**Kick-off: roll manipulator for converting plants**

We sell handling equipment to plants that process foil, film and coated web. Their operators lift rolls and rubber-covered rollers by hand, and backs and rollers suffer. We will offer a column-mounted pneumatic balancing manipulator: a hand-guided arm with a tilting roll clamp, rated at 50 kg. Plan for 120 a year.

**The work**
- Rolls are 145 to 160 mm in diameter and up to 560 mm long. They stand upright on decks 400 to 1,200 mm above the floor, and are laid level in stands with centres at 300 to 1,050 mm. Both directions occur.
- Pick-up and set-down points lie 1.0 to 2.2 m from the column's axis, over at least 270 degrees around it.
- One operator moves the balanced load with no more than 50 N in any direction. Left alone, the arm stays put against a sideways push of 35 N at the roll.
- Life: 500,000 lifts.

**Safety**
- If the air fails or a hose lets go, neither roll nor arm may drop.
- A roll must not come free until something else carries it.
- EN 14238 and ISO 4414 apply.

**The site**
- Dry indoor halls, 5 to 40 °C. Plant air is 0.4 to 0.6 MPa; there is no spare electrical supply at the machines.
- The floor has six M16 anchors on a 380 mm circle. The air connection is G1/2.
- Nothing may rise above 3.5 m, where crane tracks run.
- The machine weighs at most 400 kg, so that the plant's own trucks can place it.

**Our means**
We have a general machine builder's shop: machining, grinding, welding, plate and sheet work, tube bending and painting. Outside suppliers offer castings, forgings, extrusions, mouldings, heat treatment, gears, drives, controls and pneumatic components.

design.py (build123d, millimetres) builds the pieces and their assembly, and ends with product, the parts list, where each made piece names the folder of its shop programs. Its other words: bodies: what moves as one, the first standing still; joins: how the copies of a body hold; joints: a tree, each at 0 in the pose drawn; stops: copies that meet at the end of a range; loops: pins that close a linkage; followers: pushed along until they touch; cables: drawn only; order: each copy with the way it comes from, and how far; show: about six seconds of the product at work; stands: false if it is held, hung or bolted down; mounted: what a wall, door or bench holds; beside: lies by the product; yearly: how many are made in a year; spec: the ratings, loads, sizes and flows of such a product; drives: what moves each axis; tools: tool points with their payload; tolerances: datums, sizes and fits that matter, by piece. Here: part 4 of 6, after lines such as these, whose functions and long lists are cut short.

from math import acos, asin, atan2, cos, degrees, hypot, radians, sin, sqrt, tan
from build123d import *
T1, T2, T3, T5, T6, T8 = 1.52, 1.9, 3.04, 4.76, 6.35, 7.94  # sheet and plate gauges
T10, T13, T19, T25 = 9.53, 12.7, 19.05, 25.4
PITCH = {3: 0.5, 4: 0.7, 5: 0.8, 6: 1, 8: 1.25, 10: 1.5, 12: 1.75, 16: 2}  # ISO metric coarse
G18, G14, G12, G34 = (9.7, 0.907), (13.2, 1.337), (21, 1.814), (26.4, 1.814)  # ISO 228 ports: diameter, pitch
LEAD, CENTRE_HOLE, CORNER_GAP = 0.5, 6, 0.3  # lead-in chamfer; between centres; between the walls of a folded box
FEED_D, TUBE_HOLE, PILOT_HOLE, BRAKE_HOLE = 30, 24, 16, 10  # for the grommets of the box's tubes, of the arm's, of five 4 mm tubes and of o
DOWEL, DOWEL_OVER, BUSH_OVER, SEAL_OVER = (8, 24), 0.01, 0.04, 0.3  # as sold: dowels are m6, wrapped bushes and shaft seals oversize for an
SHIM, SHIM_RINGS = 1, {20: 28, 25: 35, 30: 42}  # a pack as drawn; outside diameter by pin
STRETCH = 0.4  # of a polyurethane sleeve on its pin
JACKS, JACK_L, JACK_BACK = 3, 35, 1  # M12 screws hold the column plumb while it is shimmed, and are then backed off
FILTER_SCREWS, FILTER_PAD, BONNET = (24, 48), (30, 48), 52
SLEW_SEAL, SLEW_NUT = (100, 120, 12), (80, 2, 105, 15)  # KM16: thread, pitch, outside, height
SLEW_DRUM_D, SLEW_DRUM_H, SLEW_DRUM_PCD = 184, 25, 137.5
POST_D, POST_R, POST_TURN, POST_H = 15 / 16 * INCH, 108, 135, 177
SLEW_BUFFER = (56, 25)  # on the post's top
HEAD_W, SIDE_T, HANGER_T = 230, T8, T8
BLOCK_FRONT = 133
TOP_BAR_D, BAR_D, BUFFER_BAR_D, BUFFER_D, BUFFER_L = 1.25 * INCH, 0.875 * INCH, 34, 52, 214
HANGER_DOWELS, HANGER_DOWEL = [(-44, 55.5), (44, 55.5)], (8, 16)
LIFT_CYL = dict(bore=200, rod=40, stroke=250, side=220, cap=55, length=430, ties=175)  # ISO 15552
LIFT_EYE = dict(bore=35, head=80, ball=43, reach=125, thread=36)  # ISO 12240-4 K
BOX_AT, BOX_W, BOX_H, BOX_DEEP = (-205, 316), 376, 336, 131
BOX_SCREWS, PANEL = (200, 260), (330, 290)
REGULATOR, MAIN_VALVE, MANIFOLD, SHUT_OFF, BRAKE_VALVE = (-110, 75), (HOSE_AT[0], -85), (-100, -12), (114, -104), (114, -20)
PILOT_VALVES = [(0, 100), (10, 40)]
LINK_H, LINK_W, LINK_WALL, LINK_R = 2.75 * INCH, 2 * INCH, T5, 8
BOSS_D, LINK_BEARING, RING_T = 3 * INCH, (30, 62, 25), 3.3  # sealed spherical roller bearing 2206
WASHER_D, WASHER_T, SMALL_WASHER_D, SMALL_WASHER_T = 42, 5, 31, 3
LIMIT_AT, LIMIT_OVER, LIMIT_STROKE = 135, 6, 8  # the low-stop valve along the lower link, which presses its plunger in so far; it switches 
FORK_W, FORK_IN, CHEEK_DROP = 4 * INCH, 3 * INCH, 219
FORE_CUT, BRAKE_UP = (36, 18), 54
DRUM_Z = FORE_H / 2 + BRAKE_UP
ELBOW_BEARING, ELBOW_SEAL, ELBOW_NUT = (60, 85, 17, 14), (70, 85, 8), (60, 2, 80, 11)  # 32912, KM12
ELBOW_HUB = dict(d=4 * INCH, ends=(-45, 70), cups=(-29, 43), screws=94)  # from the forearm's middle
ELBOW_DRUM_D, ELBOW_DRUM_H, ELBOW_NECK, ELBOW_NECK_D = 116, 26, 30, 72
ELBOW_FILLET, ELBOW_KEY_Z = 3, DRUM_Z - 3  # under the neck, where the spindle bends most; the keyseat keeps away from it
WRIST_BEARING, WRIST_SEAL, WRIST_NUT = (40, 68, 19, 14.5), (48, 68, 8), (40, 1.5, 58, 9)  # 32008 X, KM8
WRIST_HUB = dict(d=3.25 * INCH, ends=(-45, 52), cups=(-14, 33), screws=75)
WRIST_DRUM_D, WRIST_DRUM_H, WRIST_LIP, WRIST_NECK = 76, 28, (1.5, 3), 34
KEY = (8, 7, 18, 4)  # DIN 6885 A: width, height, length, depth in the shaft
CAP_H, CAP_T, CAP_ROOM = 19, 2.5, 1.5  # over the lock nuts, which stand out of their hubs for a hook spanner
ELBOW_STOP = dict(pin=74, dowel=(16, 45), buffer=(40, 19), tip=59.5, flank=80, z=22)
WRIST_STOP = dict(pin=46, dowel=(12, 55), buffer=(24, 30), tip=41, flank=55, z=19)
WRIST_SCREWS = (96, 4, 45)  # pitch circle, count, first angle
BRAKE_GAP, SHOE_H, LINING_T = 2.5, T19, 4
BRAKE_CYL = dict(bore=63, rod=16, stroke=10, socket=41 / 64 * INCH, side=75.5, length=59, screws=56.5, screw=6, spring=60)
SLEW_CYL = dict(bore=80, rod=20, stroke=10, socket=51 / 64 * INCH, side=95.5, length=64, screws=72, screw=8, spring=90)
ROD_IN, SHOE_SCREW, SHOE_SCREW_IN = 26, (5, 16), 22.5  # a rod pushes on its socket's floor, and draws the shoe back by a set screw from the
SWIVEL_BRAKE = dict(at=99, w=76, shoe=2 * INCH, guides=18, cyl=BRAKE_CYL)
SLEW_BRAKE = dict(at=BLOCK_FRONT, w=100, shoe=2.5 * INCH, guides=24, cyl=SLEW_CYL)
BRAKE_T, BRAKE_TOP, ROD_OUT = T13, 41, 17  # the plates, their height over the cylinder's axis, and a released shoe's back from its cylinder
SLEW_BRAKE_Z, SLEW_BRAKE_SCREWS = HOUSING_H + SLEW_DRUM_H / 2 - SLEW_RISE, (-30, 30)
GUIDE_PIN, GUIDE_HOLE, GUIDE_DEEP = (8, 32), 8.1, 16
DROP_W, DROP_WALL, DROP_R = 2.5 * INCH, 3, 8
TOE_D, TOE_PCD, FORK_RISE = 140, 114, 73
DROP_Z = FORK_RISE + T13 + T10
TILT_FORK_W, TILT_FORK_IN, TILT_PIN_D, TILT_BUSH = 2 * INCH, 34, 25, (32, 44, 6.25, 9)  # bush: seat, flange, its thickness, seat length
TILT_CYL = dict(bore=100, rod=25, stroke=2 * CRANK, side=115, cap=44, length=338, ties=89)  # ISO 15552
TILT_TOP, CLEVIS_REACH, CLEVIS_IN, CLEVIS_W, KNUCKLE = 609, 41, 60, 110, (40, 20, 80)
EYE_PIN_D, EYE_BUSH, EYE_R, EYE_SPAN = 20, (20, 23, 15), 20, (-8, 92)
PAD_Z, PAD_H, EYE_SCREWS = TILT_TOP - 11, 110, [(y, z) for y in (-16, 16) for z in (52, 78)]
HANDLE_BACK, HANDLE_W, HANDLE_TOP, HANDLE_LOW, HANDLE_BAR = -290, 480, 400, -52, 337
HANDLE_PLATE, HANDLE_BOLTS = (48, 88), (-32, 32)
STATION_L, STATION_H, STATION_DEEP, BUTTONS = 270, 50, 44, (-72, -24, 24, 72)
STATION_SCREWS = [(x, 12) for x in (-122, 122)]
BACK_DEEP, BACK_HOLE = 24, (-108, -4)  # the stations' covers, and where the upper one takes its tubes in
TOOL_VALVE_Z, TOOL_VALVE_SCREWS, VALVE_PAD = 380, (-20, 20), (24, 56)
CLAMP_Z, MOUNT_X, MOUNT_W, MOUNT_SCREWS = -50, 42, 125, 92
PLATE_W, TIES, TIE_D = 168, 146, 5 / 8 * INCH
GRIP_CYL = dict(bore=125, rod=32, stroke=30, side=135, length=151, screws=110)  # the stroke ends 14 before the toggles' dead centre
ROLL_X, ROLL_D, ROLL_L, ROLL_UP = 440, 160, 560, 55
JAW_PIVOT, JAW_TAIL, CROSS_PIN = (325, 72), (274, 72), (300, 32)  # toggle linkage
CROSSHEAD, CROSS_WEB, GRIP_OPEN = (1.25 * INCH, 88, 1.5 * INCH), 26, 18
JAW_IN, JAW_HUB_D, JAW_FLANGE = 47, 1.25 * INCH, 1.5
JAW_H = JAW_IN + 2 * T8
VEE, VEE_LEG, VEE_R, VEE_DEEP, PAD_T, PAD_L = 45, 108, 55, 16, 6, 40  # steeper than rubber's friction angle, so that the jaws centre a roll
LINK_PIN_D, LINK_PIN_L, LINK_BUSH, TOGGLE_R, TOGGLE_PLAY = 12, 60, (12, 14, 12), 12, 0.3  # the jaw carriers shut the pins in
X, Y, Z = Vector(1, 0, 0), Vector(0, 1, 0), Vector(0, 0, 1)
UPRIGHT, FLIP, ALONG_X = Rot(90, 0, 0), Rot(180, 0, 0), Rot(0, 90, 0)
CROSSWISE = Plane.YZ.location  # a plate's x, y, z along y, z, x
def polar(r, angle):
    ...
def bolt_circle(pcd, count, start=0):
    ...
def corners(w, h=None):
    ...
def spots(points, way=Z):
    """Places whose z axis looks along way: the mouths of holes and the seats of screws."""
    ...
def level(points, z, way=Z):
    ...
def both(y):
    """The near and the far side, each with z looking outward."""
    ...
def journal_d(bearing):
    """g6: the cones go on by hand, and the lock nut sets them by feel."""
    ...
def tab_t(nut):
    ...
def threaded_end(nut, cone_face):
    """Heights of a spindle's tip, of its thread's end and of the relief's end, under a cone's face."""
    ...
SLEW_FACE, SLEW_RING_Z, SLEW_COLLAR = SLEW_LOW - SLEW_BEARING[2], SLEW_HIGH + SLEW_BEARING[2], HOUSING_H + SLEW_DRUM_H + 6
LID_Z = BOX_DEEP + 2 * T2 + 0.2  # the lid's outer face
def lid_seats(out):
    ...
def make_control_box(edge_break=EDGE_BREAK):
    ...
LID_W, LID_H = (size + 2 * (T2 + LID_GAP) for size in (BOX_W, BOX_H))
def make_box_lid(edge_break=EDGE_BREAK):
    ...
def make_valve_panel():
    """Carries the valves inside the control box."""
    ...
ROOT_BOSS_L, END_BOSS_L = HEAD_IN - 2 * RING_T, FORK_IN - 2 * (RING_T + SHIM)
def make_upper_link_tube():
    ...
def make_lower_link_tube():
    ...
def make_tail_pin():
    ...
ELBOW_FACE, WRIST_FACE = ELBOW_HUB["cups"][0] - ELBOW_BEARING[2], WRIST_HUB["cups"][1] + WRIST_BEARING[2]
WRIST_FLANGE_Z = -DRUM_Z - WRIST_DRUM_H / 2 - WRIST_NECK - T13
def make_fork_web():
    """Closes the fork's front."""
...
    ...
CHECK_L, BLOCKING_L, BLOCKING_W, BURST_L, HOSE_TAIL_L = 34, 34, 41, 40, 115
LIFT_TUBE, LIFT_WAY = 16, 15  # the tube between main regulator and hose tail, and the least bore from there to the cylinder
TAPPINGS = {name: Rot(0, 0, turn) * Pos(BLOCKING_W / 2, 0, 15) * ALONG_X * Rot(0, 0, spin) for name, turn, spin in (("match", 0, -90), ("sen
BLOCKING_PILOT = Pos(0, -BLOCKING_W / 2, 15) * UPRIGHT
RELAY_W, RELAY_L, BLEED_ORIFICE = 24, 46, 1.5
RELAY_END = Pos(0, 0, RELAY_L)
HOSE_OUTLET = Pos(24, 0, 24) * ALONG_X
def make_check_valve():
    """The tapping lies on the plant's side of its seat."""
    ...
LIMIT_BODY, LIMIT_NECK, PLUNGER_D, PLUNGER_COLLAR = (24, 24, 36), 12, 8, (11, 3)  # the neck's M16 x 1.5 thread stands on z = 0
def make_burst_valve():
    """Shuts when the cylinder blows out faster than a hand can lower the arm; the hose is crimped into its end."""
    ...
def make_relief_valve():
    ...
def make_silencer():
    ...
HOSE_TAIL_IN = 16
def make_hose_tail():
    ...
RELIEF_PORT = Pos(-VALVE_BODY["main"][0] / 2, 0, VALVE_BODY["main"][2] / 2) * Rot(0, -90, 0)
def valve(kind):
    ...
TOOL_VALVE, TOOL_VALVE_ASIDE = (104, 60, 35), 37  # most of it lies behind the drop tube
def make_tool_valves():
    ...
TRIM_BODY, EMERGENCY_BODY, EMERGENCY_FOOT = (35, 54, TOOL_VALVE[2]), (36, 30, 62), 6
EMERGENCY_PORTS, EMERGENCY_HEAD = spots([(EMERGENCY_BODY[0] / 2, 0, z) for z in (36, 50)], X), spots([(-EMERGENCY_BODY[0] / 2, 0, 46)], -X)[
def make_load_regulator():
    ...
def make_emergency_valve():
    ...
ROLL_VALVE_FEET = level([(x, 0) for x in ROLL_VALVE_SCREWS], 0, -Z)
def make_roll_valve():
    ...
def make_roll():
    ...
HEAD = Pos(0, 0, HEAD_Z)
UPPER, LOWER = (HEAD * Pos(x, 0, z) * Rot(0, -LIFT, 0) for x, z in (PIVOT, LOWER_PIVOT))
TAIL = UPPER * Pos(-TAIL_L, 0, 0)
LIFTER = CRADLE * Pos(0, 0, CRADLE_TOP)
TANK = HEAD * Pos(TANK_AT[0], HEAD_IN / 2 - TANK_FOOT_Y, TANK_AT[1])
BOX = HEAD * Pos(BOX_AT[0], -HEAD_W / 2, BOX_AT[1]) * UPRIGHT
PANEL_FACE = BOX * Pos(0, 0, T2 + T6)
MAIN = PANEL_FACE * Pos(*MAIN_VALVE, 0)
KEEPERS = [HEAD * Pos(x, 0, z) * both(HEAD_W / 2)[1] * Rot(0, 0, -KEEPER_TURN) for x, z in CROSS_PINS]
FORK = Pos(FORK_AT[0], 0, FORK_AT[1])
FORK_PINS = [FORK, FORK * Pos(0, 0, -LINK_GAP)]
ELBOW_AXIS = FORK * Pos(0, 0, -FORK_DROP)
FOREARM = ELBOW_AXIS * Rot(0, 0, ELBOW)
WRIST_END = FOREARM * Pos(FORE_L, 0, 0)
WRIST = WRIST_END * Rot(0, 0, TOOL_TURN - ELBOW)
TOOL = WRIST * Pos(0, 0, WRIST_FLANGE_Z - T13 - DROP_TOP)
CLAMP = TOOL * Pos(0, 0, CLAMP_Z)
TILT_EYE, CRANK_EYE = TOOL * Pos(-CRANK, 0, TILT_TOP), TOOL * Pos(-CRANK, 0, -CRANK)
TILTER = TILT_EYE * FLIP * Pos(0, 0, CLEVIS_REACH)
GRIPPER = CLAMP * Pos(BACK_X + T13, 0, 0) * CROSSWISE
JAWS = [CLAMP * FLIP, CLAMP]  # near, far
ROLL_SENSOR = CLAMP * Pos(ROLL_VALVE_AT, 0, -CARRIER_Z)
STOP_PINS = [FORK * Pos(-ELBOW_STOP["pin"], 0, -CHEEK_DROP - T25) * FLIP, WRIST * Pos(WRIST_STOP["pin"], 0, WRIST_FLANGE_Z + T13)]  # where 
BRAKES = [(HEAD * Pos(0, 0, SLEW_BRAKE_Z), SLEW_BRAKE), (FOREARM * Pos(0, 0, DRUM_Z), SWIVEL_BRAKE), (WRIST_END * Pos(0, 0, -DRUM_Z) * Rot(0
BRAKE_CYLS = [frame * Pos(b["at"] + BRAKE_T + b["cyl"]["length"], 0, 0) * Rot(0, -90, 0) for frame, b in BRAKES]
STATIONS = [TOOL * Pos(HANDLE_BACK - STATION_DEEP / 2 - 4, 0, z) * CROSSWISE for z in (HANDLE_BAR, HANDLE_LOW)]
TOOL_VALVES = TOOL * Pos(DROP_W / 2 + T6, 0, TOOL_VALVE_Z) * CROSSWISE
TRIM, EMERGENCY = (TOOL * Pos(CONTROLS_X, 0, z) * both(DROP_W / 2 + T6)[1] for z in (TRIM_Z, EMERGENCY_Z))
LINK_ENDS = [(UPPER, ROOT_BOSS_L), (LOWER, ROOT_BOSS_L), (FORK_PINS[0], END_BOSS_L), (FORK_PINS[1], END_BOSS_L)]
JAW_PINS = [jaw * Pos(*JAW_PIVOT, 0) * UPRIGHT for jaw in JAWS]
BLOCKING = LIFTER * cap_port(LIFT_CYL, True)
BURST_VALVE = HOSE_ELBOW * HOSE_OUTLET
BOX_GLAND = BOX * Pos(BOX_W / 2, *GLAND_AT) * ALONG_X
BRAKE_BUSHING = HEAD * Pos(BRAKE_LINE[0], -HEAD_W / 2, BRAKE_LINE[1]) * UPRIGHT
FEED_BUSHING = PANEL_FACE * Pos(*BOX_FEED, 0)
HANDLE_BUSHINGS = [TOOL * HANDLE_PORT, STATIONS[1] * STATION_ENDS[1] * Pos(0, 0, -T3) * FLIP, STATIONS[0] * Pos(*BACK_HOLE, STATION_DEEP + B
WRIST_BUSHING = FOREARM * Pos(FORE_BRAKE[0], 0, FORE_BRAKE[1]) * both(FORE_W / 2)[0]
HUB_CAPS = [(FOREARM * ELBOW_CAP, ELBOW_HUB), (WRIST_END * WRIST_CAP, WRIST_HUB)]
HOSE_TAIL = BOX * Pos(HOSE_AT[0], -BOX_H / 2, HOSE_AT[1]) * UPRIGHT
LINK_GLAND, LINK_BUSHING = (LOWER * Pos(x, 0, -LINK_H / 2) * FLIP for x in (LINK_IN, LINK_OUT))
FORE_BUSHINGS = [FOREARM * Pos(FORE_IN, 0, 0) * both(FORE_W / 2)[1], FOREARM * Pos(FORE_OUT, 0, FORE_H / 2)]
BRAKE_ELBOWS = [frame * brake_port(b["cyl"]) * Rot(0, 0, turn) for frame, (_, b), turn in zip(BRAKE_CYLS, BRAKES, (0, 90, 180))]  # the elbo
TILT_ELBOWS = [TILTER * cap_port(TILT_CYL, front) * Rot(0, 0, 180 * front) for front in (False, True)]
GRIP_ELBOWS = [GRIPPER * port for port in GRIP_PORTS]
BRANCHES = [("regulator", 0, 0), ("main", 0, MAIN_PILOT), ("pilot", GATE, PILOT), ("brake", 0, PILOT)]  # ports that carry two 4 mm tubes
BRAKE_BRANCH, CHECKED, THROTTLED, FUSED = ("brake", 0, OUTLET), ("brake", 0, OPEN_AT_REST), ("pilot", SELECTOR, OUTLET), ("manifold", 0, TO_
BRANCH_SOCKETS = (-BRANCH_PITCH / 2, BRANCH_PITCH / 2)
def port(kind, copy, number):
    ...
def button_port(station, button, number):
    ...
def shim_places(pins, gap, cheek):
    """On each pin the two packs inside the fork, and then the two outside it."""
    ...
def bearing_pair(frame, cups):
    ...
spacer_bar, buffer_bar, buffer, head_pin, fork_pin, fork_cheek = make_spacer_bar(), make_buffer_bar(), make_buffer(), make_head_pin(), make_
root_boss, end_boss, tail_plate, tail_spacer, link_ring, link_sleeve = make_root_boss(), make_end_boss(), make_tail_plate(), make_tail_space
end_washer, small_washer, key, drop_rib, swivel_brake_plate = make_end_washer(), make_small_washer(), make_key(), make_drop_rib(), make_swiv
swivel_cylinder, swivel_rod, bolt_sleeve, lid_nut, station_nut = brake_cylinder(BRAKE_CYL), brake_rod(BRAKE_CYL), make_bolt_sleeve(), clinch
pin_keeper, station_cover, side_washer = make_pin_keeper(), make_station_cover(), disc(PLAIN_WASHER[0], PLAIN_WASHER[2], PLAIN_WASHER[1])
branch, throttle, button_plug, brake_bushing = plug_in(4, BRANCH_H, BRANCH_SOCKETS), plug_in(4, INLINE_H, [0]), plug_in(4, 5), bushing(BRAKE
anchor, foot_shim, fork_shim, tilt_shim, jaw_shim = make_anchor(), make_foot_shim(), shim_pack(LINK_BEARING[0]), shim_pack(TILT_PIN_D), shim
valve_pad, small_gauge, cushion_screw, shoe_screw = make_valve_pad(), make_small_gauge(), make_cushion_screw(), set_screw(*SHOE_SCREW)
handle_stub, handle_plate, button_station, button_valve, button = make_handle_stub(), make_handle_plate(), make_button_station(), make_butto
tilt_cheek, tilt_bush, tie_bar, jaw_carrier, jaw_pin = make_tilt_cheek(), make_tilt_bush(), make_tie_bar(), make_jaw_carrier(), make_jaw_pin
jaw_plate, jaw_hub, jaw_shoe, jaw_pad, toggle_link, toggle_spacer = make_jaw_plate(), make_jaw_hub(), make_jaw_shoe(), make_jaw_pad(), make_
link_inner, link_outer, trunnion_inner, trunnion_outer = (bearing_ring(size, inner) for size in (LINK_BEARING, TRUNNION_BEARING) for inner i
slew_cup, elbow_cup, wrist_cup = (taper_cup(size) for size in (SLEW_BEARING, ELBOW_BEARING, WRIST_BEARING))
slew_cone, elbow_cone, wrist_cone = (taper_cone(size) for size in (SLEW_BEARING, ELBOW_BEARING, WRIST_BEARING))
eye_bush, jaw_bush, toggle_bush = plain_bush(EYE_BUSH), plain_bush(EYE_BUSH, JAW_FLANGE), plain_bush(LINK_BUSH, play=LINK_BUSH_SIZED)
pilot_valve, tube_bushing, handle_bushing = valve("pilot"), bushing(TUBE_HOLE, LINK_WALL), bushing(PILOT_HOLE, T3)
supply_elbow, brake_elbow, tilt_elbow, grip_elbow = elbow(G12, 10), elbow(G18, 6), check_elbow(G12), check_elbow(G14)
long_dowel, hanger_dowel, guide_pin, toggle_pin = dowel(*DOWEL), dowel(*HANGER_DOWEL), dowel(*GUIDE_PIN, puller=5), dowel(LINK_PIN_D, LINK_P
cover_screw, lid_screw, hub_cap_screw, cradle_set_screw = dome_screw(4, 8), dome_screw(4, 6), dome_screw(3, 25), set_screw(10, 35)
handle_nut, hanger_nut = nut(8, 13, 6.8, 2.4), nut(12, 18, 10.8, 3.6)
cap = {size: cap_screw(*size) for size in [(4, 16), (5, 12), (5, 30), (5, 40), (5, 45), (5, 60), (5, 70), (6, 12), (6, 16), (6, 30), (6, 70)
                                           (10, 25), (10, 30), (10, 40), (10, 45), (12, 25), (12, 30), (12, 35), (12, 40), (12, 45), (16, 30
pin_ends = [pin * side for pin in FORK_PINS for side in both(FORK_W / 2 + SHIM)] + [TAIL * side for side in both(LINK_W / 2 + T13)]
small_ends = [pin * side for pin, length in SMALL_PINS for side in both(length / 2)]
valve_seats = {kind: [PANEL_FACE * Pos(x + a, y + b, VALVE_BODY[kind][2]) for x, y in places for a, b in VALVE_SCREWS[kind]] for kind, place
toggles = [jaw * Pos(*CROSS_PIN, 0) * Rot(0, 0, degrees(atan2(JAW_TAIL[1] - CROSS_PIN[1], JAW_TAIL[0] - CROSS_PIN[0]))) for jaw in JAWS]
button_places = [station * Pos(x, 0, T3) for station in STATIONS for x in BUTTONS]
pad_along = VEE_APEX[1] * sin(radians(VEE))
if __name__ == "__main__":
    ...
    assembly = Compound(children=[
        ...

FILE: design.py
        BURST_VALVE * make_burst_valve(),  # Burst valve-1
        LIFTER * cap_port(LIFT_CYL, False) * make_silencer(),  # Silencer-1

        TANK * make_reservoir(),  # Reservoir-1
        *[TANK * seat * Pos(0, 0, SIDE_T) * cap[8, 20] for seat in TANK_SEATS],  # Reservoir screw
        TANK * TANK_PORTS[0] * make_check_valve(),  # Check valve-1
        TANK * TANK_PORTS[2] * make_drain_cock(),  # Drain cock-1
        BOX * make_control_box(),  # Control box-1
        BOX * Pos(0, 0, T2) * make_valve_panel(),  # Valve panel-1
        *[PANEL_FACE * Pos(*at, 0) * cap[6, 16] for at in corners(*BOX_SCREWS)],  # Box screw
        PANEL_FACE * Pos(*REGULATOR, 0) * valve("regulator"),  # Pilot regulator-1
        MAIN * valve("main"),  # Main regulator-1
        MAIN * RELIEF_PORT * make_relief_valve(),  # Relief valve-1
        PANEL_FACE * Pos(*SHUT_OFF, 0) * valve("shut-off"),  # Supply valve-1
        *[PANEL_FACE * Pos(*at, 0) * pilot_valve for at in PILOT_VALVES],  # Pilot valve
        PANEL_FACE * Pos(*MANIFOLD, 0) * valve("manifold"),  # Manifold-1
        PANEL_FACE * Pos(*BRAKE_VALVE, 0) * valve("brake"),  # Brake valve-1
        *[port(*at) * branch for at in BRANCHES],  # Signal branch
        port(*BRAKE_BRANCH) * plug_in(6, BRANCH_H, BRANCH_SOCKETS),  # Brake branch-1
        *[place * throttle for place in (port(*THROTTLED), BLOCKING * BLOCKING_PILOT)],  # Pilot throttle
        port(*CHECKED) * plug_in(6, INLINE_H, [0]),  # Brake check valve-1
        port(*FUSED) * plug_in(10, FUSE_H, [0]),  # Inflow fuse-1
        *[seat * cap[5, 45] for seat in valve_seats["regulator"]],  # Regulator screw
        *[seat * cap[5, 60] for seat in valve_seats["main"]],  # Main regulator screw
        *[seat * cap[5, 30] for seat in valve_seats["pilot"] + valve_seats["brake"] + valve_seats["shut-off"] + valve_seats["manifold"]],  # Valve screw
        BOX_GLAND * gland(32, 26, 40, 34),  # Box gland-1
        BOX_GLAND * Pos(0, 0, -T2) * FLIP * nut(32, 38, 6),  # Gland nut-1
        *[place * brake_bushing for place in (BRAKE_BUSHING, WRIST_BUSHING)],  # Brake bushing
        FEED_BUSHING * bushing(FEED_D, T6 + T2 + SIDE_T),  # Feed bushing-1
        HOSE_TAIL * make_hose_tail(),  # Hose tail-1
        HOSE_TAIL * Pos(0, 0, -T2) * FLIP * nut(G34[0], 32, 6),  # Hose tail nut-1
        BOX * Pos(0, 0, LID_Z) * FLIP * make_box_lid(),  # Box lid-1
        *[BOX * seat * lid_screw for seat in lid_seats(LID_W / 2)],  # Lid screw
        *[BOX * seat * FLIP * lid_nut for seat in lid_seats(BOX_W / 2 - T2)],  # Lid nut

        UPPER * make_upper_link_tube(),  # Upper link tube-1
        LOWER * make_lower_link_tube(),  # Lower link tube-1
        *[link * UPRIGHT * root_boss for link in (UPPER, LOWER)],  # Root boss
        *[pin * UPRIGHT * end_boss for pin in FORK_PINS],  # End boss
        *[UPPER * Pos(0, y, 0) * UPRIGHT * tail_plate for y in (-LINK_W / 2, LINK_W / 2 + T13)],  # Tail plate
        TAIL * UPRIGHT * make_tail_pin(),  # Tail pin-1
        *[TAIL * side * tail_spacer for side in both(LIFT_EYE["ball"] / 2 + 0.1)],  # Tail spacer
        *[end * side * link_outer for end, length in LINK_ENDS for side in both(length / 2 - LINK_BEARING[2])],  # Link outer ring
        *[end * side * link_inner for end, length in LINK_ENDS for side in both(length / 2 - LINK_BEARING[2])],  # Link inner ring
        *[end * side * link_ring for end, length in LINK_ENDS for side in both(length / 2)],  # Link ring
        *[link * UPRIGHT * head_pin for link in (UPPER, LOWER)],  # Head pin
        *[pin * UPRIGHT * fork_pin for pin in FORK_PINS],  # Fork pin
        *[pin * Pos(0, END_BOSS_L / 2 - LINK_BEARING[2], 0) * UPRIGHT * link_sleeve for pin in FORK_PINS],  # Link sleeve
        *[place * fork_shim for place in shim_places(FORK_PINS, FORK_IN, T13)],  # Fork shim
        *[end * end_washer for end in pin_ends],  # End washer
        *[end * Pos(0, 0, t) * cap[12, 25] for ends, t in ((pin_ends, WASHER_T), (KEEPERS, T5)) for end in ends],  # Pin screw
        LINK_GLAND * gland(25, 21, 30, 22),  # Link gland-1
        *[place * tube_bushing for place in (LINK_BUSHING, *FORE_BUSHINGS)],  # Tube bushing

        *[FORK * Pos(0, y, 0) * UPRIGHT * fork_cheek for y in (-FORK_IN / 2, FORK_W / 2)],  # Fork cheek
        FORK * Pos(FORK_W / 2 - T8, 0, -CHEEK_DROP) * CROSSWISE * make_fork_web(),  # Fork web-1
        FORK * Pos(0, 0, -CHEEK_DROP - T25) * make_fork_block(),  # Fork block-1
        ELBOW_AXIS * make_elbow_spindle(),  # Elbow spindle-1
        ELBOW_AXIS * Pos(0, 0, DRUM_Z) * make_elbow_drum(),  # Elbow drum-1
        ELBOW_AXIS * Pos(0, 0, ELBOW_SLEEVE_Z) * make_elbow_sleeve(),  # Elbow sleeve-1
        ELBOW_AXIS * Pos(0, 0, ELBOW_FACE) * FLIP * tab_washer(ELBOW_NUT),  # Elbow tab washer-1
        ELBOW_AXIS * Pos(0, 0, ELBOW_FACE - tab_t(ELBOW_NUT)) * FLIP * lock_nut(ELBOW_NUT),  # Elbow nut-1
        *[place * elbow_cone for place in bearing_pair(ELBOW_AXIS, ELBOW_HUB["cups"])],  # Elbow cone
        *[place * elbow_cup for place in bearing_pair(FOREARM, ELBOW_HUB["cups"])],  # Elbow cup
        FOREARM * Pos(0, 0, ELBOW_HUB["ends"][1] - ELBOW_SEAL[2]) * shaft_seal(ELBOW_SEAL),  # Elbow seal-1
        FOREARM * ELBOW_CAP * make_elbow_cap(),  # Elbow cap-1
        FOREARM * make_elbow_hub(),  # Elbow hub-1
        FOREARM * make_forearm_tube(),  # Forearm tube-1
        WRIST_END * make_wrist_hub(),  # Wrist hub-1
        WRIST_END * WRIST_CAP * make_wrist_cap(),  # Wrist cap-1
        *[end * seat * hub_cap_screw for end, hub in HUB_CAPS for seat in cap_seats(hub, CAP_H)],  # Cap screw
        WRIST_END * Pos(0, 0, WRIST_HUB["ends"][0] + WRIST_SEAL[2]) * FLIP * shaft_seal(WRIST_SEAL),  # Wrist seal-1
        *[place * wrist_cup for place in bearing_pair(WRIST_END, WRIST_HUB["cups"])],  # Wrist cup
        *[place * wrist_cone for place in bearing_pair(WRIST, WRIST_HUB["cups"])],  # Wrist cone
        WRIST * make_wrist_spindle(),  # Wrist spindle-1
        WRIST * Pos(0, 0, WRIST_FLANGE_Z) * make_wrist_flange(),  # Wrist flange-1
        WRIST * Pos(0, 0, -DRUM_Z) * make_wrist_drum(),  # Wrist drum-1
        WRIST * Pos(0, 0, WRIST_DRUM_H / 2 - DRUM_Z) * make_wrist_sleeve(),  # Wrist sleeve-1
        WRIST * Pos(0, 0, WRIST_FACE) * tab_washer(WRIST_NUT),  # Wrist tab washer-1
        WRIST * Pos(0, 0, WRIST_FACE + tab_t(WRIST_NUT)) * lock_nut(WRIST_NUT),  # Wrist nut-1
        *[axis * Pos(journal_d(size) / 2 - KEY[3], 0, z) * key for axis, size, z in ((ELBOW_AXIS, ELBOW_BEARING, ELBOW_KEY_Z), (WRIST, WRIST_BEARING, -DRUM_Z))],  # Drum key
        STOP_PINS[0] * Pos(0, 0, -T25) * dowel(*ELBOW_STOP["dowel"]),  # Stop pin-1
        STOP_PINS[0] * stop_buffer(ELBOW_STOP["buffer"], ELBOW_STOP["dowel"][0]),  # Elbow buffer-1
        STOP_PINS[1] * Pos(0, 0, WRIST_STOP["buffer"][1] - WRIST_STOP["dowel"][1] + 1) * dowel(*WRIST_STOP["dowel"]),  # Wrist stop pin-1
        STOP_PINS[1] * stop_buffer(WRIST_STOP["buffer"], WRIST_STOP["dowel"][0]),  # Wrist buffer-1

        BRAKES[0][0] * Pos(SLEW_BRAKE["at"], 0, 0) * CROSSWISE * make_slew_brake_plate(),  # Slew brake plate-1
        *[HEAD * seat * cap[12, 30] for seat in spots([(BLOCK_FRONT + BRAKE_T, y, T25 / 2) for y in SLEW_BRAKE_SCREWS], X)],  # Brake plate screw
        *[frame * Pos(b["at"], 0, 0) * CROSSWISE * swivel_brake_plate for frame, b in BRAKES[1:]],  # Swivel brake plate
        BRAKES[1][0] * Pos(0, 0, -BRAKE_UP) * make_elbow_saddle(),  # Elbow saddle-1
        BRAKES[2][0] * Pos(0, 0, -BRAKE_UP) * make_wrist_saddle(),  # Wrist saddle-1
        BRAKES[1][0] * Pos(0, 0, ELBOW_STOP["z"]) * make_elbow_stop(),  # Elbow stop-1
        BRAKES[2][0] * Pos(0, 0, WRIST_STOP["z"]) * make_wrist_stop(),  # Wrist stop-1
        BRAKES[0][0] * make_slew_shoe(),  # Slew shoe-1
        BRAKES[1][0] * make_elbow_shoe(),  # Elbow shoe-1
        BRAKES[2][0] * make_wrist_shoe(),  # Wrist shoe-1
        BRAKES[0][0] * grooved_lining(SLEW_BRAKE, SLEW_DRUM_D, SLEW_DRUM_H),  # Slew lining-1
        BRAKES[1][0] * grooved_lining(SWIVEL_BRAKE, ELBOW_DRUM_D, ELBOW_DRUM_H),  # Elbow lining-1
        BRAKES[2][0] * make_wrist_lining(),  # Wrist lining-1
        *[frame * Pos(b["at"] + BRAKE_T - GUIDE_PIN[1], y * b["guides"], 0) * ALONG_X * guide_pin for frame, b in BRAKES for y in (-1, 1)],  # Guide pin
        *[frame * shoe_screw_seat(b, b["cyl"]["rod"] / 2 + SHOE_SCREW[1]) * shoe_screw for frame, b in BRAKES],  # Shoe screw
        BRAKE_CYLS[0] * brake_cylinder(SLEW_CYL),  # Slew brake cylinder-1
        BRAKE_CYLS[0] * brake_rod(SLEW_CYL),  # Slew brake rod-1
        *[BRAKE_CYLS[0] * seat * cap[8, 75] for seat in level(corners(SLEW_CYL["screws"]), 0, -Z)],  # Slew brake screw
        *[frame * swivel_cylinder for frame in BRAKE_CYLS[1:]],  # Brake cylinder
        *[frame * swivel_rod for frame in BRAKE_CYLS[1:]],  # Brake rod
        *[frame * seat * cap[6, 70] for frame in BRAKE_CYLS[1:] for seat in level(corners(BRAKE_CYL["screws"]), 0, -Z)],  # Brake screw
        *[place * brake_elbow for place in BRAKE_ELBOWS[::2]],  # Brake elbow
        BRAKE_ELBOWS[1] * make_brake_tee(),  # Brake tee-1

        TOOL * Pos(0, 0, DROP_TOP) * make_top_flange(),  # Top flange-1
        *[WRIST * seat * cap[8, 25] for seat in level(bolt_circle(*WRIST_SCREWS), WRIST_FLANGE_Z + T13)],  # Wrist screw
        TOOL * Pos(0, 0, DROP_Z) * Rot(0, 0, 180) * Rot(0, -90, 0) * make_drop_tube(),  # Drop tube-1
        TOOL * Pos(0, 0, DROP_Z - T10) * make_toe_flange(),  # Toe flange-1
        *[TOOL * Pos(0, 0, z) * way * Rot(0, 0, 90 * k) * Pos(DROP_W / 2, T6 / 2, 0) * UPRIGHT * drop_rib for z, way in ((DROP_Z, Pos()), (DROP_TOP, FLIP)) for k in range(4)],  # Drop rib
        TOOL * Pos(-DROP_W / 2 - T13, 0, PAD_Z) * CROSSWISE * make_eye_pad(),  # Eye pad-1
        TILT_EYE * Pos(0, EYE_W / 2, 0) * UPRIGHT * make_eye_bracket(),  # Eye bracket-1
        *[TILT_EYE * seat * cap[10, 40] for seat in spots([(EYE_BACK - EYE_FOOT, y, z) for y, z in EYE_SCREWS], -X)],  # Eye screw
        *[place * eye_bush for place in [TILT_EYE * side for side in both(EYE_W / 2 - LEAD)] + [CRANK_EYE * both(EYE_BUSH[2] / 2)[0]]],  # Eye bush
        TOOL * make_near_handle_tube(),  # Near handle tube-1
        *[place * handle_bushing for place in HANDLE_BUSHINGS],  # Handle bushing
        TOOL * make_far_handle_tube(),  # Far handle tube-1
        *[TOOL * Pos(HANDLE_BACK, 0, HANDLE_BAR) * Rot(0, 0, turn) * Pos(STATION_L / 2, 0, 0) * handle_stub for turn in (-90, 90)],  # Handle stub
        *[TOOL * Pos(0, DROP_W / 2, HANDLE_TOP + z) * UPRIGHT * bolt_sleeve for z in HANDLE_BOLTS],  # Bolt sleeve
        *[TOOL * Pos(0, 0, HANDLE_TOP) * side * handle_plate for side in both(DROP_W / 2)],  # Handle plate
        *[TOOL * Pos(0, 0, HANDLE_TOP + z) * both(DROP_W / 2 + T6)[0] * cap[8, 90] for z in HANDLE_BOLTS],  # Handle bolt
        *[TOOL * Pos(0, 0, HANDLE_TOP + z) * both(DROP_W / 2 + T6)[1] * handle_nut for z in HANDLE_BOLTS],  # Handle nut
        *[station * button_station for station in STATIONS],  # Button station
        *[place * button_valve for place in button_places[:-1]],  # Button valve
        button_places[-1] * button_valve,  # Halt valve-1
        *[station * Pos(x, 0, 0) * FLIP * button for station in STATIONS for x in BUTTONS],  # Button
        *[place * button_plug for place in (button_port(0, 3, 1), button_port(1, 0, 0))],  # Button plug
        *[station * Pos(0, 0, STATION_DEEP + BACK_DEEP) * Rot(0, 180, 0) * station_cover for station in STATIONS],  # Station cover
        *[station * seat * cap[5, 70] for station in STATIONS for seat in level(STATION_SCREWS, 0, -Z)],  # Station screw
        *[station * seat * station_nut for station in STATIONS for seat in level(STATION_SCREWS, STATION_DEEP + BACK_DEEP)],  # Station nut
        STATIONS[1] * Pos(*BACK_HOLE, STATION_DEEP + BACK_DEEP) * bushing(PILOT_HOLE, T3, blind=True),  # Blind bushing-1
        *[place * Pos(0, 0, -T6) * valve_pad for place in (TOOL_VALVES, TRIM, EMERGENCY)],  # Valve pad
        TOOL_VALVES * make_tool_valves(),  # Tool valves-1
        TRIM * make_load_regulator(),  # Load regulator-1
        *[place * Pos(0, y, TOOL_VALVE[2]) * cap[5, 40] for place in (TOOL_VALVES, TRIM) for y in TOOL_VALVE_SCREWS],  # Tool valve screw
        EMERGENCY * make_emergency_valve(),  # Emergency valve-1
        EMERGENCY * EMERGENCY_HEAD * button,  # Emergency button-1
        *[EMERGENCY * Pos(0, y, EMERGENCY_FOOT) * cap[5, 12] for y in TOOL_VALVE_SCREWS],  # Emergency valve screw

        TOOL * Pos(0, 0, FORK_RISE) * make_tilt_plate(),  # Tilt plate-1
        *[TOOL * seat * cap[10, 20] for seat in level(bolt_circle(TOE_PCD, 4, 45), DROP_Z)],  # Toe screw
        *[TOOL * Pos(0, y, 0) * UPRIGHT * tilt_cheek for y in (-TILT_FORK_IN / 2, TILT_FORK_IN / 2 + T13)],  # Tilt cheek
        TOOL * UPRIGHT * make_tilt_pin(),  # Tilt pin-1
        *[place * tilt_shim for place in shim_places([TOOL], TILT_FORK_IN, T13)],  # Tilt shim
        TILT_EYE * UPRIGHT * make_eye_pin(),  # Eye pin-1
        CRANK_EYE * UPRIGHT * make_crank_pin(),  # Crank pin-1
        *[end * small_washer for end in small_ends],  # Small washer
        *[end * Pos(0, 0, SMALL_WASHER_T) * cap[8, 12] for end in small_ends],  # Small pin screw
        TILTER * make_rear_clevis(),  # Rear clevis-1

        *[TILTER * seat * Pos(0, 0, CLEVIS_T) * cap[10, 30] for seat in TILT_FEET],  # Clevis screw
        TILTER * make_tilt_rear_cap(),  # Tilt cylinder rear cap-1
        TILTER * make_tilt_barrel(),  # Tilt cylinder barrel-1
        TILTER * make_tilt_front_cap(),  # Tilt cylinder front cap-1
        *[TILTER * seat * cushion_screw for seat in CUSHION_SEATS],  # Cushion screw
        TILTER * make_tilt_rod(),  # Tilt cylinder rod-1
        TILTER * Pos(0, 0, KNUCKLE_Z - KNUCKLE[2] - TILT_NUT_H) * nut(20, 30, TILT_NUT_H),  # Tilt jam nut-1
        TILTER * Pos(0, 0, KNUCKLE_Z) * make_knuckle(),  # Knuckle-1
        *[place * tilt_elbow for place in TILT_ELBOWS],  # Tilt elbow
        TOOL * Pos(0, T19 / 2, 0) * UPRIGHT * make_crank(),  # Crank-1
        *[TOOL * side * tilt_bush for side in both(T19 / 2)],  # Tilt bush
        CLAMP * Pos(MOUNT_X, 0, 0) * CROSSWISE * make_mount_plate(),  # Mount plate-1
        *[CLAMP * seat * cap[10, 25] for seat in spots([(MOUNT_X, y, z) for y, z in corners(MOUNT_SCREWS)], -X)],  # Mount screw

        GRIPPER * Pos(0, 0, -T13) * make_back_plate(),  # Back plate-1
        GRIPPER * Pos(0, 0, GRIP_CYL["length"]) * make_front_plate(),  # Front plate-1
        *[GRIPPER * Pos(*at, GRIP_CYL["length"] / 2) * tie_bar for at in corners(TIES)],  # Tie bar
        *[GRIPPER * seat * cap[8, 25] for seat in level(corners(TIES), -T13, -Z) + level(corners(TIES), GRIP_CYL["length"] + T13)],  # Tie screw
        GRIPPER * make_grip_cylinder(),  # Grip cylinder-1
        GRIPPER * make_grip_rod(),  # Grip rod-1
        *[GRIPPER * seat * Pos(0, 0, T13) * cap[12, 30] for seat in GRIP_FACE],  # Grip screw
        *[place * grip_elbow for place in GRIP_ELBOWS],  # Grip elbow
        *[CLAMP * Pos(0, 0, z) * jaw_carrier for z in (-CARRIER_H / 2, CARRIER_Z)],  # Jaw carrier
        ROLL_SENSOR * make_roll_valve(),  # Roll valve-1
        *[ROLL_SENSOR * seat * Pos(0, 0, T10) * cap[4, 16] for seat in ROLL_VALVE_FEET],  # Roll valve screw
        *[jaw * Pos(*JAW_PIVOT, 0) * jaw_pin for jaw in JAWS],  # Jaw pin
        *[place * jaw_shim for place in shim_places(JAW_PINS, 2 * CARRIER_Z, T10)],  # Jaw shim
        CLAMP * Pos(CROSS_PIN[0], 0, 0) * CROSSWISE * make_crosshead(),  # Crosshead-1
        CLAMP * Pos(CROSS_PIN[0] + CROSSHEAD[0] / 2, 0, 0) * ALONG_X * cap[16, 50],  # Crosshead screw-1
        *[jaw * Pos(*CROSS_PIN, -LINK_PIN_L / 2) * toggle_pin for jaw in JAWS],  # Crosshead pin
        *[place * Pos(0, 0, -T13 / 2) * toggle_link for place in toggles],  # Toggle link
        *[place * Pos(x, 0, LINK_BUSH[2] / 2) * toggle_bush for place in toggles for x in (0, TOGGLE_L)],  # Toggle bush
        *[jaw * Pos(0, 0, z) * jaw_plate for jaw in JAWS for z in (-JAW_H / 2, JAW_IN / 2)],  # Jaw plate
        *[jaw * Pos(*JAW_PIVOT, -JAW_H / 2) * jaw_hub for jaw in JAWS],  # Jaw hub
        *[jaw * Pos(0, 0, -JAW_IN / 2) * jaw_shoe for jaw in JAWS],  # Jaw shoe
        *[jaw * Pos(*vee_point(leg, pad_along), 0) * Rot(0, 0, -leg * VEE) * UPRIGHT * jaw_pad for jaw in JAWS for leg in (-1, 1)],  # Jaw pad
        *[jaw * Pos(*JAW_PIVOT, 0) * way * Pos(0, 0, JAW_H / 2) * jaw_bush for jaw in JAWS for way in (Pos(), FLIP)],  # Jaw bush
        *[jaw * Pos(*JAW_TAIL, -LINK_PIN_L / 2) * toggle_pin for jaw in JAWS],  # Jaw tail pin
        *[jaw * Pos(*JAW_TAIL, 0) * way * Pos(0, 0, T13 / 2 + TOGGLE_PLAY) * toggle_spacer for jaw in JAWS for way in (Pos(), FLIP)],  # Toggle spacer
        CLAMP * Pos(ROLL_X, 0, ROLL_UP) * make_roll(),  # Roll-1
    ])


# ================================================================ product
YELLOW, BRIGHT, DARK = "#eba91c paint", "zinc steel", "blackened steel"
S235, S355, C45, CRMO, ALU, DC01 = "mild steel S235", "structural steel S355", "steel C45", "alloy steel 42CrMo4", "aluminium 6061-T6", "steel DC01"
BRONZE, NBR = "phosphor bronze", "rubber NBR"
MADE = [
    (S235, YELLOW, ["Floor plate", "Column foot", "Column pipe", "Column flange", "Gusset", "Flange rib", "Guard arm", "Guard rail", "Filter pad", "Housing flange", "Slew plate", "Floor block", "Near side plate",
                    "Far side plate", "Top bar", "Spacer bar", "Hanger", "Slew brake plate", "Elbow cap", "Wrist cap", "Elbow sleeve", "Wrist sleeve", "Top flange", "Toe flange", "Drop rib", "Eye pad",
                    "Bolt sleeve", "Valve pad", "Near handle tube", "Far handle tube", "Handle stub", "Handle plate", "Elbow saddle", "Wrist saddle"]),
    (S355, YELLOW, ["Slew housing", "Post lug", "Slew spindle", "Upper link tube", "Lower link tube", "Root boss", "End boss", "Tail plate", "Fork cheek", "Fork web", "Fork block",
                    "Elbow spindle", "Elbow hub", "Forearm tube", "Swivel brake plate", "Elbow stop", "Wrist stop", "Wrist hub", "Wrist spindle", "Wrist flange", "Drop tube"]),
    (DC01, YELLOW, ["Head cover", "Control box", "Box lid", "Button station"]),
    (DC01, "black paint", ["Filter bracket", "Station cover", "Limit bracket"]),
    (S235, BRIGHT, ["Link ring", "Link sleeve", "Tail spacer", "End washer", "Small washer", "Toggle spacer", "Back plate", "Mount plate", "Tilt plate", "Jaw shoe", "Pin keeper"]),
    (S355, BRIGHT, ["Tilt cheek", "Crank", "Front plate", "Jaw carrier", "Toggle link", "Jaw plate", "Jaw hub"]),
    (C45, BRIGHT, ["Buffer bar", "Slew drum", "Elbow drum", "Wrist drum", "Crosshead", "Slew ring"]),  # the drums' braking faces are masked, and stay bare
    (S235, DARK, ["Tie bar"]),
    (C45, DARK, ["Slew stop"]),
    (CRMO, DARK, ["Stop post"]),
    (CRMO, "steel", ["Trunnion shaft", "Head pin", "Fork pin", "Tail pin", "Tilt pin", "Eye pin", "Crank pin", "Jaw pin"]),
    (ALU, "aluminium", ["Valve panel", "Trunnion housing", "Cradle bar", "Slew shoe", "Elbow shoe", "Wrist shoe", "Eye bracket"]),
    (BRONZE, "bronze", ["Tilt bush"]),
    (NBR, "black rubber", ["Jaw pad"]),
]
# Size, length and copies. Every screw that has no lock nut is set with medium-strength thread locker, and so is the stop post.
# The side screws are of grade 12.9, and tightened to 120 N m; the foot screws to 170 N m, onto their shims.
SCREWS = {"Foot screw": (16, 40, 6), "Jack screw": (12, JACK_L, JACKS), "Filter screw": (6, 12, 2), "Housing screw": (12, 45, 6), "Drum screw": (6, 30, 6), "Slew stop screw": (10, 45, 2),
          "Spindle screw": (12, 40, 6), "Side screw": (12, 30, 8), "Top bar screw": (16, 30, 2), "Bar screw": (10, 25, 4), "Keeper screw": (8, 12, 4), "Hanger screw": (12, 35, 12),
          "Trunnion screw": (8, 25, 8), "Cradle screw": (16, 110, 4), "Reservoir screw": (8, 20, 4), "Box screw": (6, 16, 4), "Regulator screw": (5, 45, 2),
          "Main regulator screw": (5, 60, 2), "Valve screw": (5, 30, 10), "Pin screw": (12, 25, 10), "Brake plate screw": (12, 30, 2), "Slew brake screw": (8, 75, 4),
          "Brake screw": (6, 70, 8), "Wrist screw": (8, 25, 4), "Eye screw": (10, 40, 4), "Handle bolt": (8, 90, 2), "Station screw": (5, 70, 4), "Tool valve screw": (5, 40, 4),
          "Toe screw": (10, 20, 4), "Small pin screw": (8, 12, 10), "Clevis screw": (10, 30, 4), "Mount screw": (10, 25, 4), "Tie screw": (8, 25, 8), "Grip screw": (12, 30, 4),
          "Roll valve screw": (4, 16, 2), "Crosshead screw": (16, 50, 1), "Limit screw": (6, 12, 2), "Emergency valve screw": (5, 12, 2)}


def xyz(v):
    return [round(c, 4) for c in (v.position if isinstance(v, Location) else v)]


def along(frame, v=Z):
    return (frame * Pos(v)).position - frame.position


def male(size, z0, z1):
    return [{"male": True, "d": size[0], "pitch": size[1], "from": [0, 0, z0], "to": [0, 0, z1]}]


def female(places, size, depth):
    d, pitch = size if isinstance(size, tuple) else (size, PITCH[size])
    return [{"male": False, "d": d, "pitch": pitch, "from": xyz(p), "to": xyz(p * Pos(0, 0, -depth))} for p in places]


def unit(name, finish, material, grams, threads=()):
    return {"bought": name, "finish": finish, "material": material, "grams": grams, **({"threads": list(threads)} if threads else {})}


def steel(name, grams, threads=()):
    return unit(name, "steel", "steel", grams, threads)


def fitting(name, finish, grams, size, more=()):
    return unit(name, finish, "PA6" if "plastic" in finish else "brass", grams, [*male(size, 0, -STUB), *more])


LIFT_UNIT = "low-friction air cylinder ISO 15552, bore 200, stroke 250, with extended rod, 10 bar"
TILT_UNIT = "air cylinder ISO 15552, bore 100, stroke 200, with shortened rod, 10 bar"
GRIP_UNIT = "compact air cylinder, bore 125, stroke 30, both ports in the rear cap, 10 bar"
BRAKE_UNIT = "compact air cylinder ISO 21287, bore 63, stroke 10, spring return, plain rod extended by 35, 10 bar"
SLEW_UNIT = "compact air cylinder ISO 21287, bore 80, stroke 10, spring return, plain rod extended by 34, 10 bar"
LIMIT_UNIT = f"3/2 plunger valve, open at rest, panel thread M16x1.5, stroke {LIMIT_STROKE}, for 4 mm tube"
EMERGENCY_UNIT = "pneumatic emergency stop: 3/2 valve, open at rest, with a latching red mushroom 40, turned to release, for 4 mm tube"
FILTER_UNIT = "filter-regulator G1/2 with gauge, 0.5 to 8 bar"
PAYLOAD, AIR, AIR_MOST = 50, 0.5, 0.6  # kg; the supply in MPa
LIFT_AIR, LIFT_AIR_MOST = 0.28, 0.3  # where the lift's relief valve opens, and where it is fully open; the rated load floats at 0.25
M10F, M16F, M20F, M22F, M25F, M32F, M36F, M52F = (10, 1), (16, 1.5), (20, 1.5), (22, 1.5), (25, 1.5), (32, 1.5), (36, 2), (BONNET, 1.5)

pieces = {name: {"folder": name.lower().replace(" ", "_"), "material": material, "finish": finish} for material, finish, names in MADE for name in names}
pieces["Stop post"]["threads"] = male((12, PITCH[12]), -4, -20)
for axis, size, face, way in (("Slew", SLEW_NUT, SLEW_FACE, 1), ("Elbow", ELBOW_NUT, ELBOW_FACE, 1), ("Wrist", WRIST_NUT, -WRIST_FACE, -1)):
    pieces[f"{axis} spindle"]["threads"] = male(size, *(way * z for z in threaded_end(size, face)[:2]))
pieces["Housing flange"]["threads"] = female(level([polar(POST_R, POST_TURN)], T25), 12, T25)
pieces |= {name: {"bought": f"ISO4762 M{size}x{length}", "finish": DARK} for name, (size, length, _) in SCREWS.items()}
pieces["Cradle screw"]["finish"] = BRIGHT
pieces |= {
    "Anchor": unit("hexagon-head concrete anchor M16, with washer", BRIGHT, "steel", 90),
    "Foot shim": unit("pack of slotted stainless machinery shims 50x50 for M16, leaves 0.05 to 2", "stainless steel", "stainless steel 304", 45),
    **{f"{name} shim": steel(f"pack of shim rings DIN 988 {pin}x{SHIM_RINGS[pin]}, leaves 0.1 to 0.5", grams)
       for name, pin, grams in (("Fork", LINK_BEARING[0], 5), ("Tilt", TILT_PIN_D, 4), ("Jaw", EYE_PIN_D, 2))},
    "Shoe screw": {"bought": "ISO4026 M{}x{}".format(*SHOE_SCREW), "finish": DARK},
    "Cover screw": {"bought": "ISO7380 M4x8", "finish": DARK},
    "Lid screw": {"bought": "ISO7380 M4x6"},
    "Cap screw": {"bought": "ISO7380 M3x25"},
    "Side washer": {"bought": "ISO7089 M12", "finish": DARK},
    "Cradle set screw": {"bought": "ISO4026 M10x35", "finish": DARK},
    "Hanger nut": {"bought": "ISO7040 M12"},
    "Handle nut": {"bought": "ISO7040 M8"},
    "Lid nut": {"bought": "CLINCH M4"},
    "Station nut": {"bought": "CLINCH M5"},
    **{name: unit("hardened dowel pin ISO 8734 {}x{}".format(*size), DARK, "steel", grams) for name, size, grams in (
        ("Side dowel", DOWEL, 9), ("Slew stop dowel", DOWEL, 9), ("Hanger dowel", HANGER_DOWEL, 6), ("Stop pin", ELBOW_STOP["dowel"], 70),
        ("Wrist stop pin", WRIST_STOP["dowel"], 48), ("Crosshead pin", (LINK_PIN_D, LINK_PIN_L), 53), ("Jaw tail pin", (LINK_PIN_D, LINK_PIN_L), 53))},
    "Trunnion dowel": steel("hardened dowel pin ISO 8734 {}x{}".format(*DOWEL), 9),
    "Guide pin": steel("hardened pull dowel ISO 8735 {}x{}".format(*GUIDE_PIN), 11),
    "Drum key": steel("parallel key DIN 6885 A {}x{}x{}".format(*KEY), 7),
    "Slew cup": steel("tapered roller bearing 32016 X", 400), "Slew cone": steel("tapered roller bearing 32016 X", 870),
    "Elbow cup": steel("tapered roller bearing 32912", 100), "Elbow cone": steel("tapered roller bearing 32912", 185),
    "Wrist cup": steel("tapered roller bearing 32008 X", 90), "Wrist cone": steel("tapered roller bearing 32008 X", 180),
    "Link outer ring": steel("sealed spherical roller bearing 2206, 30x62x25", 170), "Link inner ring": steel("sealed spherical roller bearing 2206, 30x62x25", 170),
    "Trunnion outer ring": unit("ball bearing 6208-2RS", DARK, "steel", 200), "Trunnion inner ring": steel("ball bearing 6208-2RS", 170),
    **{f"{axis} seal": unit("shaft seal DIN 3760 A {}x{}x{}".format(*size), "black rubber", "rubber NBR", grams)
       for axis, size, grams in (("Slew", SLEW_SEAL, 60), ("Elbow", ELBOW_SEAL, 22), ("Wrist", WRIST_SEAL, 20))},
    **{f"{axis} nut": steel(f"lock nut DIN 981 KM{size[0] // 5}", grams, female([Pos(0, 0, size[3])], size[:2], size[3]))
       for axis, size, grams in (("Slew", SLEW_NUT, 400), ("Elbow", ELBOW_NUT, 170), ("Wrist", WRIST_NUT, 85))},
    **{f"{axis} tab washer": steel(f"tab washer DIN 5406 MB{size[0] // 5}", grams) for axis, size, grams in (("Slew", SLEW_NUT, 46), ("Elbow", ELBOW_NUT, 25), ("Wrist", WRIST_NUT, 12))},
    "Eye bush": unit("PTFE-lined plain bush 20x23x15", "bronze", "bronze", 11),
    "Jaw bush": unit("PTFE-lined flanged plain bush 20x23x16.5", "bronze", "bronze", 15),
    "Toggle bush": unit("PTFE-lined plain bush 12x14x12", "bronze", "bronze", 4),
    "Buffer": unit(f"polyurethane buffer sleeve {BUFFER_D}x{BUFFER_BAR_D}x{BUFFER_L}, 90 Shore A", "black rubber", "TPU", 305),
    **{f"{axis} buffer": unit(f"polyurethane buffer sleeve {d}x{pin - STRETCH:.1f}x{length}, 90 Shore A", "black rubber", "TPU", grams) for axis, (d, length), pin, grams in (
        ("Slew", SLEW_BUFFER, POST_D, 60), ("Elbow", ELBOW_STOP["buffer"], ELBOW_STOP["dowel"][0], 24), ("Wrist", WRIST_STOP["buffer"], WRIST_STOP["dowel"][0], 12))},
    **{f"{axis} lining": unit(f"moulded brake lining, 0.45 on bare steel, {form}", "dark grey plastic", "phenolic laminate", grams)
       for axis, form, grams in (("Slew", f"grooved block for a {SLEW_DRUM_D} drum", 40), ("Elbow", f"grooved block for a {ELBOW_DRUM_D} drum", 32), ("Wrist", f"{LINING_T} x {SHOE_H:.0f} strip", 8))},
    "Lift cylinder caps": unit(LIFT_UNIT, "black paint", "aluminium", 10500, female(LIFT_FEET, 16, 26) + female([cap_port(LIFT_CYL, f) for f in (False, True)], G34, PORT_DEEP + 4)),
    "Lift cylinder barrel": unit(LIFT_UNIT, "#27407a paint", "aluminium", 2800),
    "Lift cylinder rod": unit(LIFT_UNIT, "chrome", "steel", 7000, male(M36F, LIFT_SHOULDER, LIFT_SHOULDER + LIFT_THREAD)),
    "Lift jam nut": steel("thin nut ISO 8675 M36x2", 220, female([Pos(0, 0, JAM_NUT_H)], M36F, JAM_NUT_H)),
    "Rod eye": steel("rod end ISO 12240-4 K 35, M36x2", 1600, female([Pos(0, 0, -LIFT_EYE["reach"]) * FLIP], M36F, 56)),
    "Tilt cylinder rear cap": unit(TILT_UNIT, "black paint", "aluminium", 900,
                                   female(TILT_FEET, 10, 18) + female([cap_port(TILT_CYL, False)], G12, PORT_DEEP + 4) + female(CUSHION_SEATS[:1], M10F, PORT_DEEP)),
    "Tilt cylinder barrel": unit(TILT_UNIT, "aluminium", "aluminium", 1500),
    "Tilt cylinder front cap": unit(TILT_UNIT, "black paint", "aluminium", 1000, female([cap_port(TILT_CYL, True)], G12, PORT_DEEP + 4) + female(CUSHION_SEATS[1:], M10F, PORT_DEEP)),
    "Cushion screw": unit(TILT_UNIT, "nickel", "brass", 8, male(M10F, 0, -CUSHION_SCREW[1])),
    "Tilt cylinder rod": unit(TILT_UNIT, "chrome", "steel", 1800, male(M20F, TILT_SHOULDER, TILT_SHOULDER + TILT_THREAD)),
    "Tilt jam nut": steel("thin nut ISO 8675 M20x1.5", 35, female([Pos(0, 0, TILT_NUT_H)], M20F, TILT_NUT_H)),
    "Knuckle": unit("rod clevis ISO 8140, M20x1.5", "black paint", "steel", 650, female([Pos(0, 0, -KNUCKLE[2]) * FLIP], M20F, 40)),
    "Rear clevis": unit("rear clevis ISO 15552 MP2 for bore 100", "black paint", "aluminium", 800),
    "Grip cylinder": unit(GRIP_UNIT, "#9a9ca0 paint", "aluminium", 2300, female(GRIP_FACE, 12, 20) + female(GRIP_PORTS, G14, PORT_DEEP + 2)),
    "Grip rod": unit(GRIP_UNIT, "chrome", "steel", 1500, female([Pos(0, 0, GRIP_ROD_END)], 16, 25)),
    "Brake cylinder": unit(BRAKE_UNIT, "aluminium", "aluminium", 520, female([brake_port(BRAKE_CYL)], G18, PORT_DEEP)),
    "Brake rod": unit(BRAKE_UNIT, "chrome", "steel", 280),
    "Slew brake cylinder": unit(SLEW_UNIT, "aluminium", "aluminium", 850, female([brake_port(SLEW_CYL)], G18, PORT_DEEP)),
    "Slew brake rod": unit(SLEW_UNIT, "chrome", "steel", 470),
    "Filter body": unit(FILTER_UNIT, "aluminium", "aluminium", 480,
                        female(FILTER_PORTS, G12, PORT_DEEP + 2) + female([Pos()], (BONNET_STEM, 1.5), 10) + female([BOWL_SEAT], (BOWL_NECK, 2), 10) + female([GAUGE_SEAT], G14, PORT_DEEP)),
    "Filter knob": unit(FILTER_UNIT, "black plastic", "acetal (POM)", 120, male(M52F, 0, 20) + male((BONNET_STEM, 1.5), 0, -STUB)),
    "Filter bowl": unit(FILTER_UNIT, "#d9dbd6 plastic", "PC", 110, male((BOWL_NECK, 2), -FILTER_H, STUB - FILTER_H)),
    "Filter gauge": unit(FILTER_UNIT, "white plastic", "ABS", 70, male(G14, 0, -STUB)),
    "Filter nut": unit("panel nut M52x1.5", "black plastic", "acetal (POM)", 20, female([Pos(0, 0, 12)], M52F, 12)),
    "Inlet valve": fitting("lockable venting shut-off valve G1/2 for 10 mm tube", "black plastic", 90, G12),
    "Inlet plug": unit("quick-release air plug for 10 mm tube", "brass", "brass", 70),
    "Supply elbow": fitting("push-in elbow G1/2 for 10 mm tube", "black plastic", 40, G12),
    "Tilt elbow": fitting("push-in elbow G1/2 with throttle and pilot check, for 8 mm tube, with 4 mm pilot and tap", "nickel", 70, G12),
    "Grip elbow": fitting("push-in elbow G1/4 with throttle and pilot check, for 8 mm tube, with 4 mm pilot and tap", "#2f8fd8 plastic", 30, G14),
    "Brake elbow": fitting("push-in elbow G1/8 for 6 mm tube", "nickel", 12, G18),
    "Brake tee": fitting("double push-in elbow G1/8 for two 6 mm tubes", "nickel", 20, G18),
    "Hose elbow": fitting("elbow G3/4 to G1/2", "brass", 130, G34, female([HOSE_OUTLET], G12, PORT_DEEP)),
    "Burst valve": fitting("hose burst valve G1/2, shuts at 1200 l/min, with ferrule for 16 mm hose", "nickel", 110, G12),
    "Relief valve": fitting(f"safety relief valve G1/2, set and sealed at {10 * LIFT_AIR:g} bar", "brass", 150, G12),
    "Silencer": fitting("flat sintered silencer G3/4", "nickel", 45, G34),
    "Blocking valve": unit("pilot-operated blocking valve G3/4, shut at rest, with three G1/8 tappings on the cylinder's side", "black paint", "aluminium", 220,
                           male(G34, 0, -STUB - 2) + female([Pos(0, 0, BLOCKING_L)], G34, PORT_DEEP + 2) + female(TAPPINGS.values(), G18, PORT_DEEP)),
    "Match valve": unit("3/2 differential pressure relay G1/8, shuts at 0.2 bar over its reference, for 4 mm tube", "black paint", "aluminium", 70, male(G18, 0, -STUB)),
    "Sensing valve": unit("3/2 diverting pressure relay G1/8, set at 1.5 bar, with gauge port, for 4 mm tube", "black paint", "aluminium", 70,
                          male(G18, 0, -STUB) + female([RELAY_END], G18, PORT_DEEP)),
    "Bleed valve": unit(f"air-piloted 2/2 poppet valve G1/8, shut at rest, orifice {BLEED_ORIFICE}, with a detented hand override", "aluminium", "aluminium", 80, male(G18, 0, -STUB)),
    "Small gauge": unit("pressure gauge 27, G1/8, 0 to 4 bar", "white plastic", "ABS", 20, male(G18, 0, -STUB)),
    "Limit valve": unit(LIMIT_UNIT, "aluminium", "aluminium", 55, male(M16F, 0, LIMIT_NECK)),
    "Limit plunger": unit(LIMIT_UNIT, "steel", "steel", 12),
    "Limit nut": unit("panel nut M16x1.5", "nickel", "brass", 9, female([Pos(0, 0, 5)], M16F, 5)),
    "Drain cock": fitting("drain cock G1/2", "brass", 90, G12),
    "Inflow fuse": unit("plug-in air fuse for 10 mm tube, shuts at 500 l/min to a leak of 40, self-resetting", "nickel", "aluminium", 30),
    "Check valve": unit("non-return valve G1/2 with a 4 mm tapping on its inlet", "nickel", "brass", 110, male(G12, 0, -STUB - 2) + female([Pos(0, 0, CHECK_L)], G12, PORT_DEEP + 2)),
    "Hose tail": unit(f"bulkhead coupling G3/4, from {LIFT_TUBE} mm push-in tube to 16 mm hose", "nickel", "brass", 260, male(G34, 0, -HOSE_TAIL_IN)),
    "Hose tail nut": unit("bulkhead nut G3/4", "nickel", "brass", 16, female([Pos(0, 0, 6)], G34, 6)),
    "Signal branch": unit("plug-in Y branch for 4 mm tube", "black plastic", "PA6", 4),
    "Brake branch": unit("plug-in Y branch for 6 mm tube", "black plastic", "PA6", 7),
    "Pilot throttle": unit("plug-in one-way throttle for 4 mm tube, free outflow", "black plastic", "PA6", 6),
    "Brake check valve": unit("plug-in non-return valve for 6 mm tube", "black plastic", "PA6", 8),
    "Button plug": unit("blanking plug for a 4 mm push-in socket", "black plastic", "PA6", 1),
    "Column gland": fitting("tube gland M20x1.5", "black plastic", 12, M20F),
    "Link gland": fitting("conduit gland M25x1.5", "black plastic", 16, M25F),
    "Box gland": fitting("conduit gland M32x1.5", "white plastic", 28, M32F),
    "Gland nut": unit("gland lock nut M32x1.5", "white plastic", "PA6", 5, female([Pos(0, 0, 6)], M32F, 6)),
    "Brake bushing": unit(f"open grommet for a {BRAKE_HOLE} mm hole, 9 long", "black rubber", "rubber NBR", 1),
    "Handle bushing": unit(f"open grommet for a {PILOT_HOLE} mm hole", "black rubber", "rubber NBR", 1),
    "Blind bushing": unit(f"blind grommet for a {PILOT_HOLE} mm hole", "black rubber", "rubber NBR", 1),
    "Feed bushing": unit(f"open grommet for a {FEED_D} mm hole, 17 long", "black rubber", "rubber NBR", 4),
    "Tube bushing": unit(f"open grommet for a {TUBE_HOLE} mm hole", "black rubber", "rubber NBR", 3),
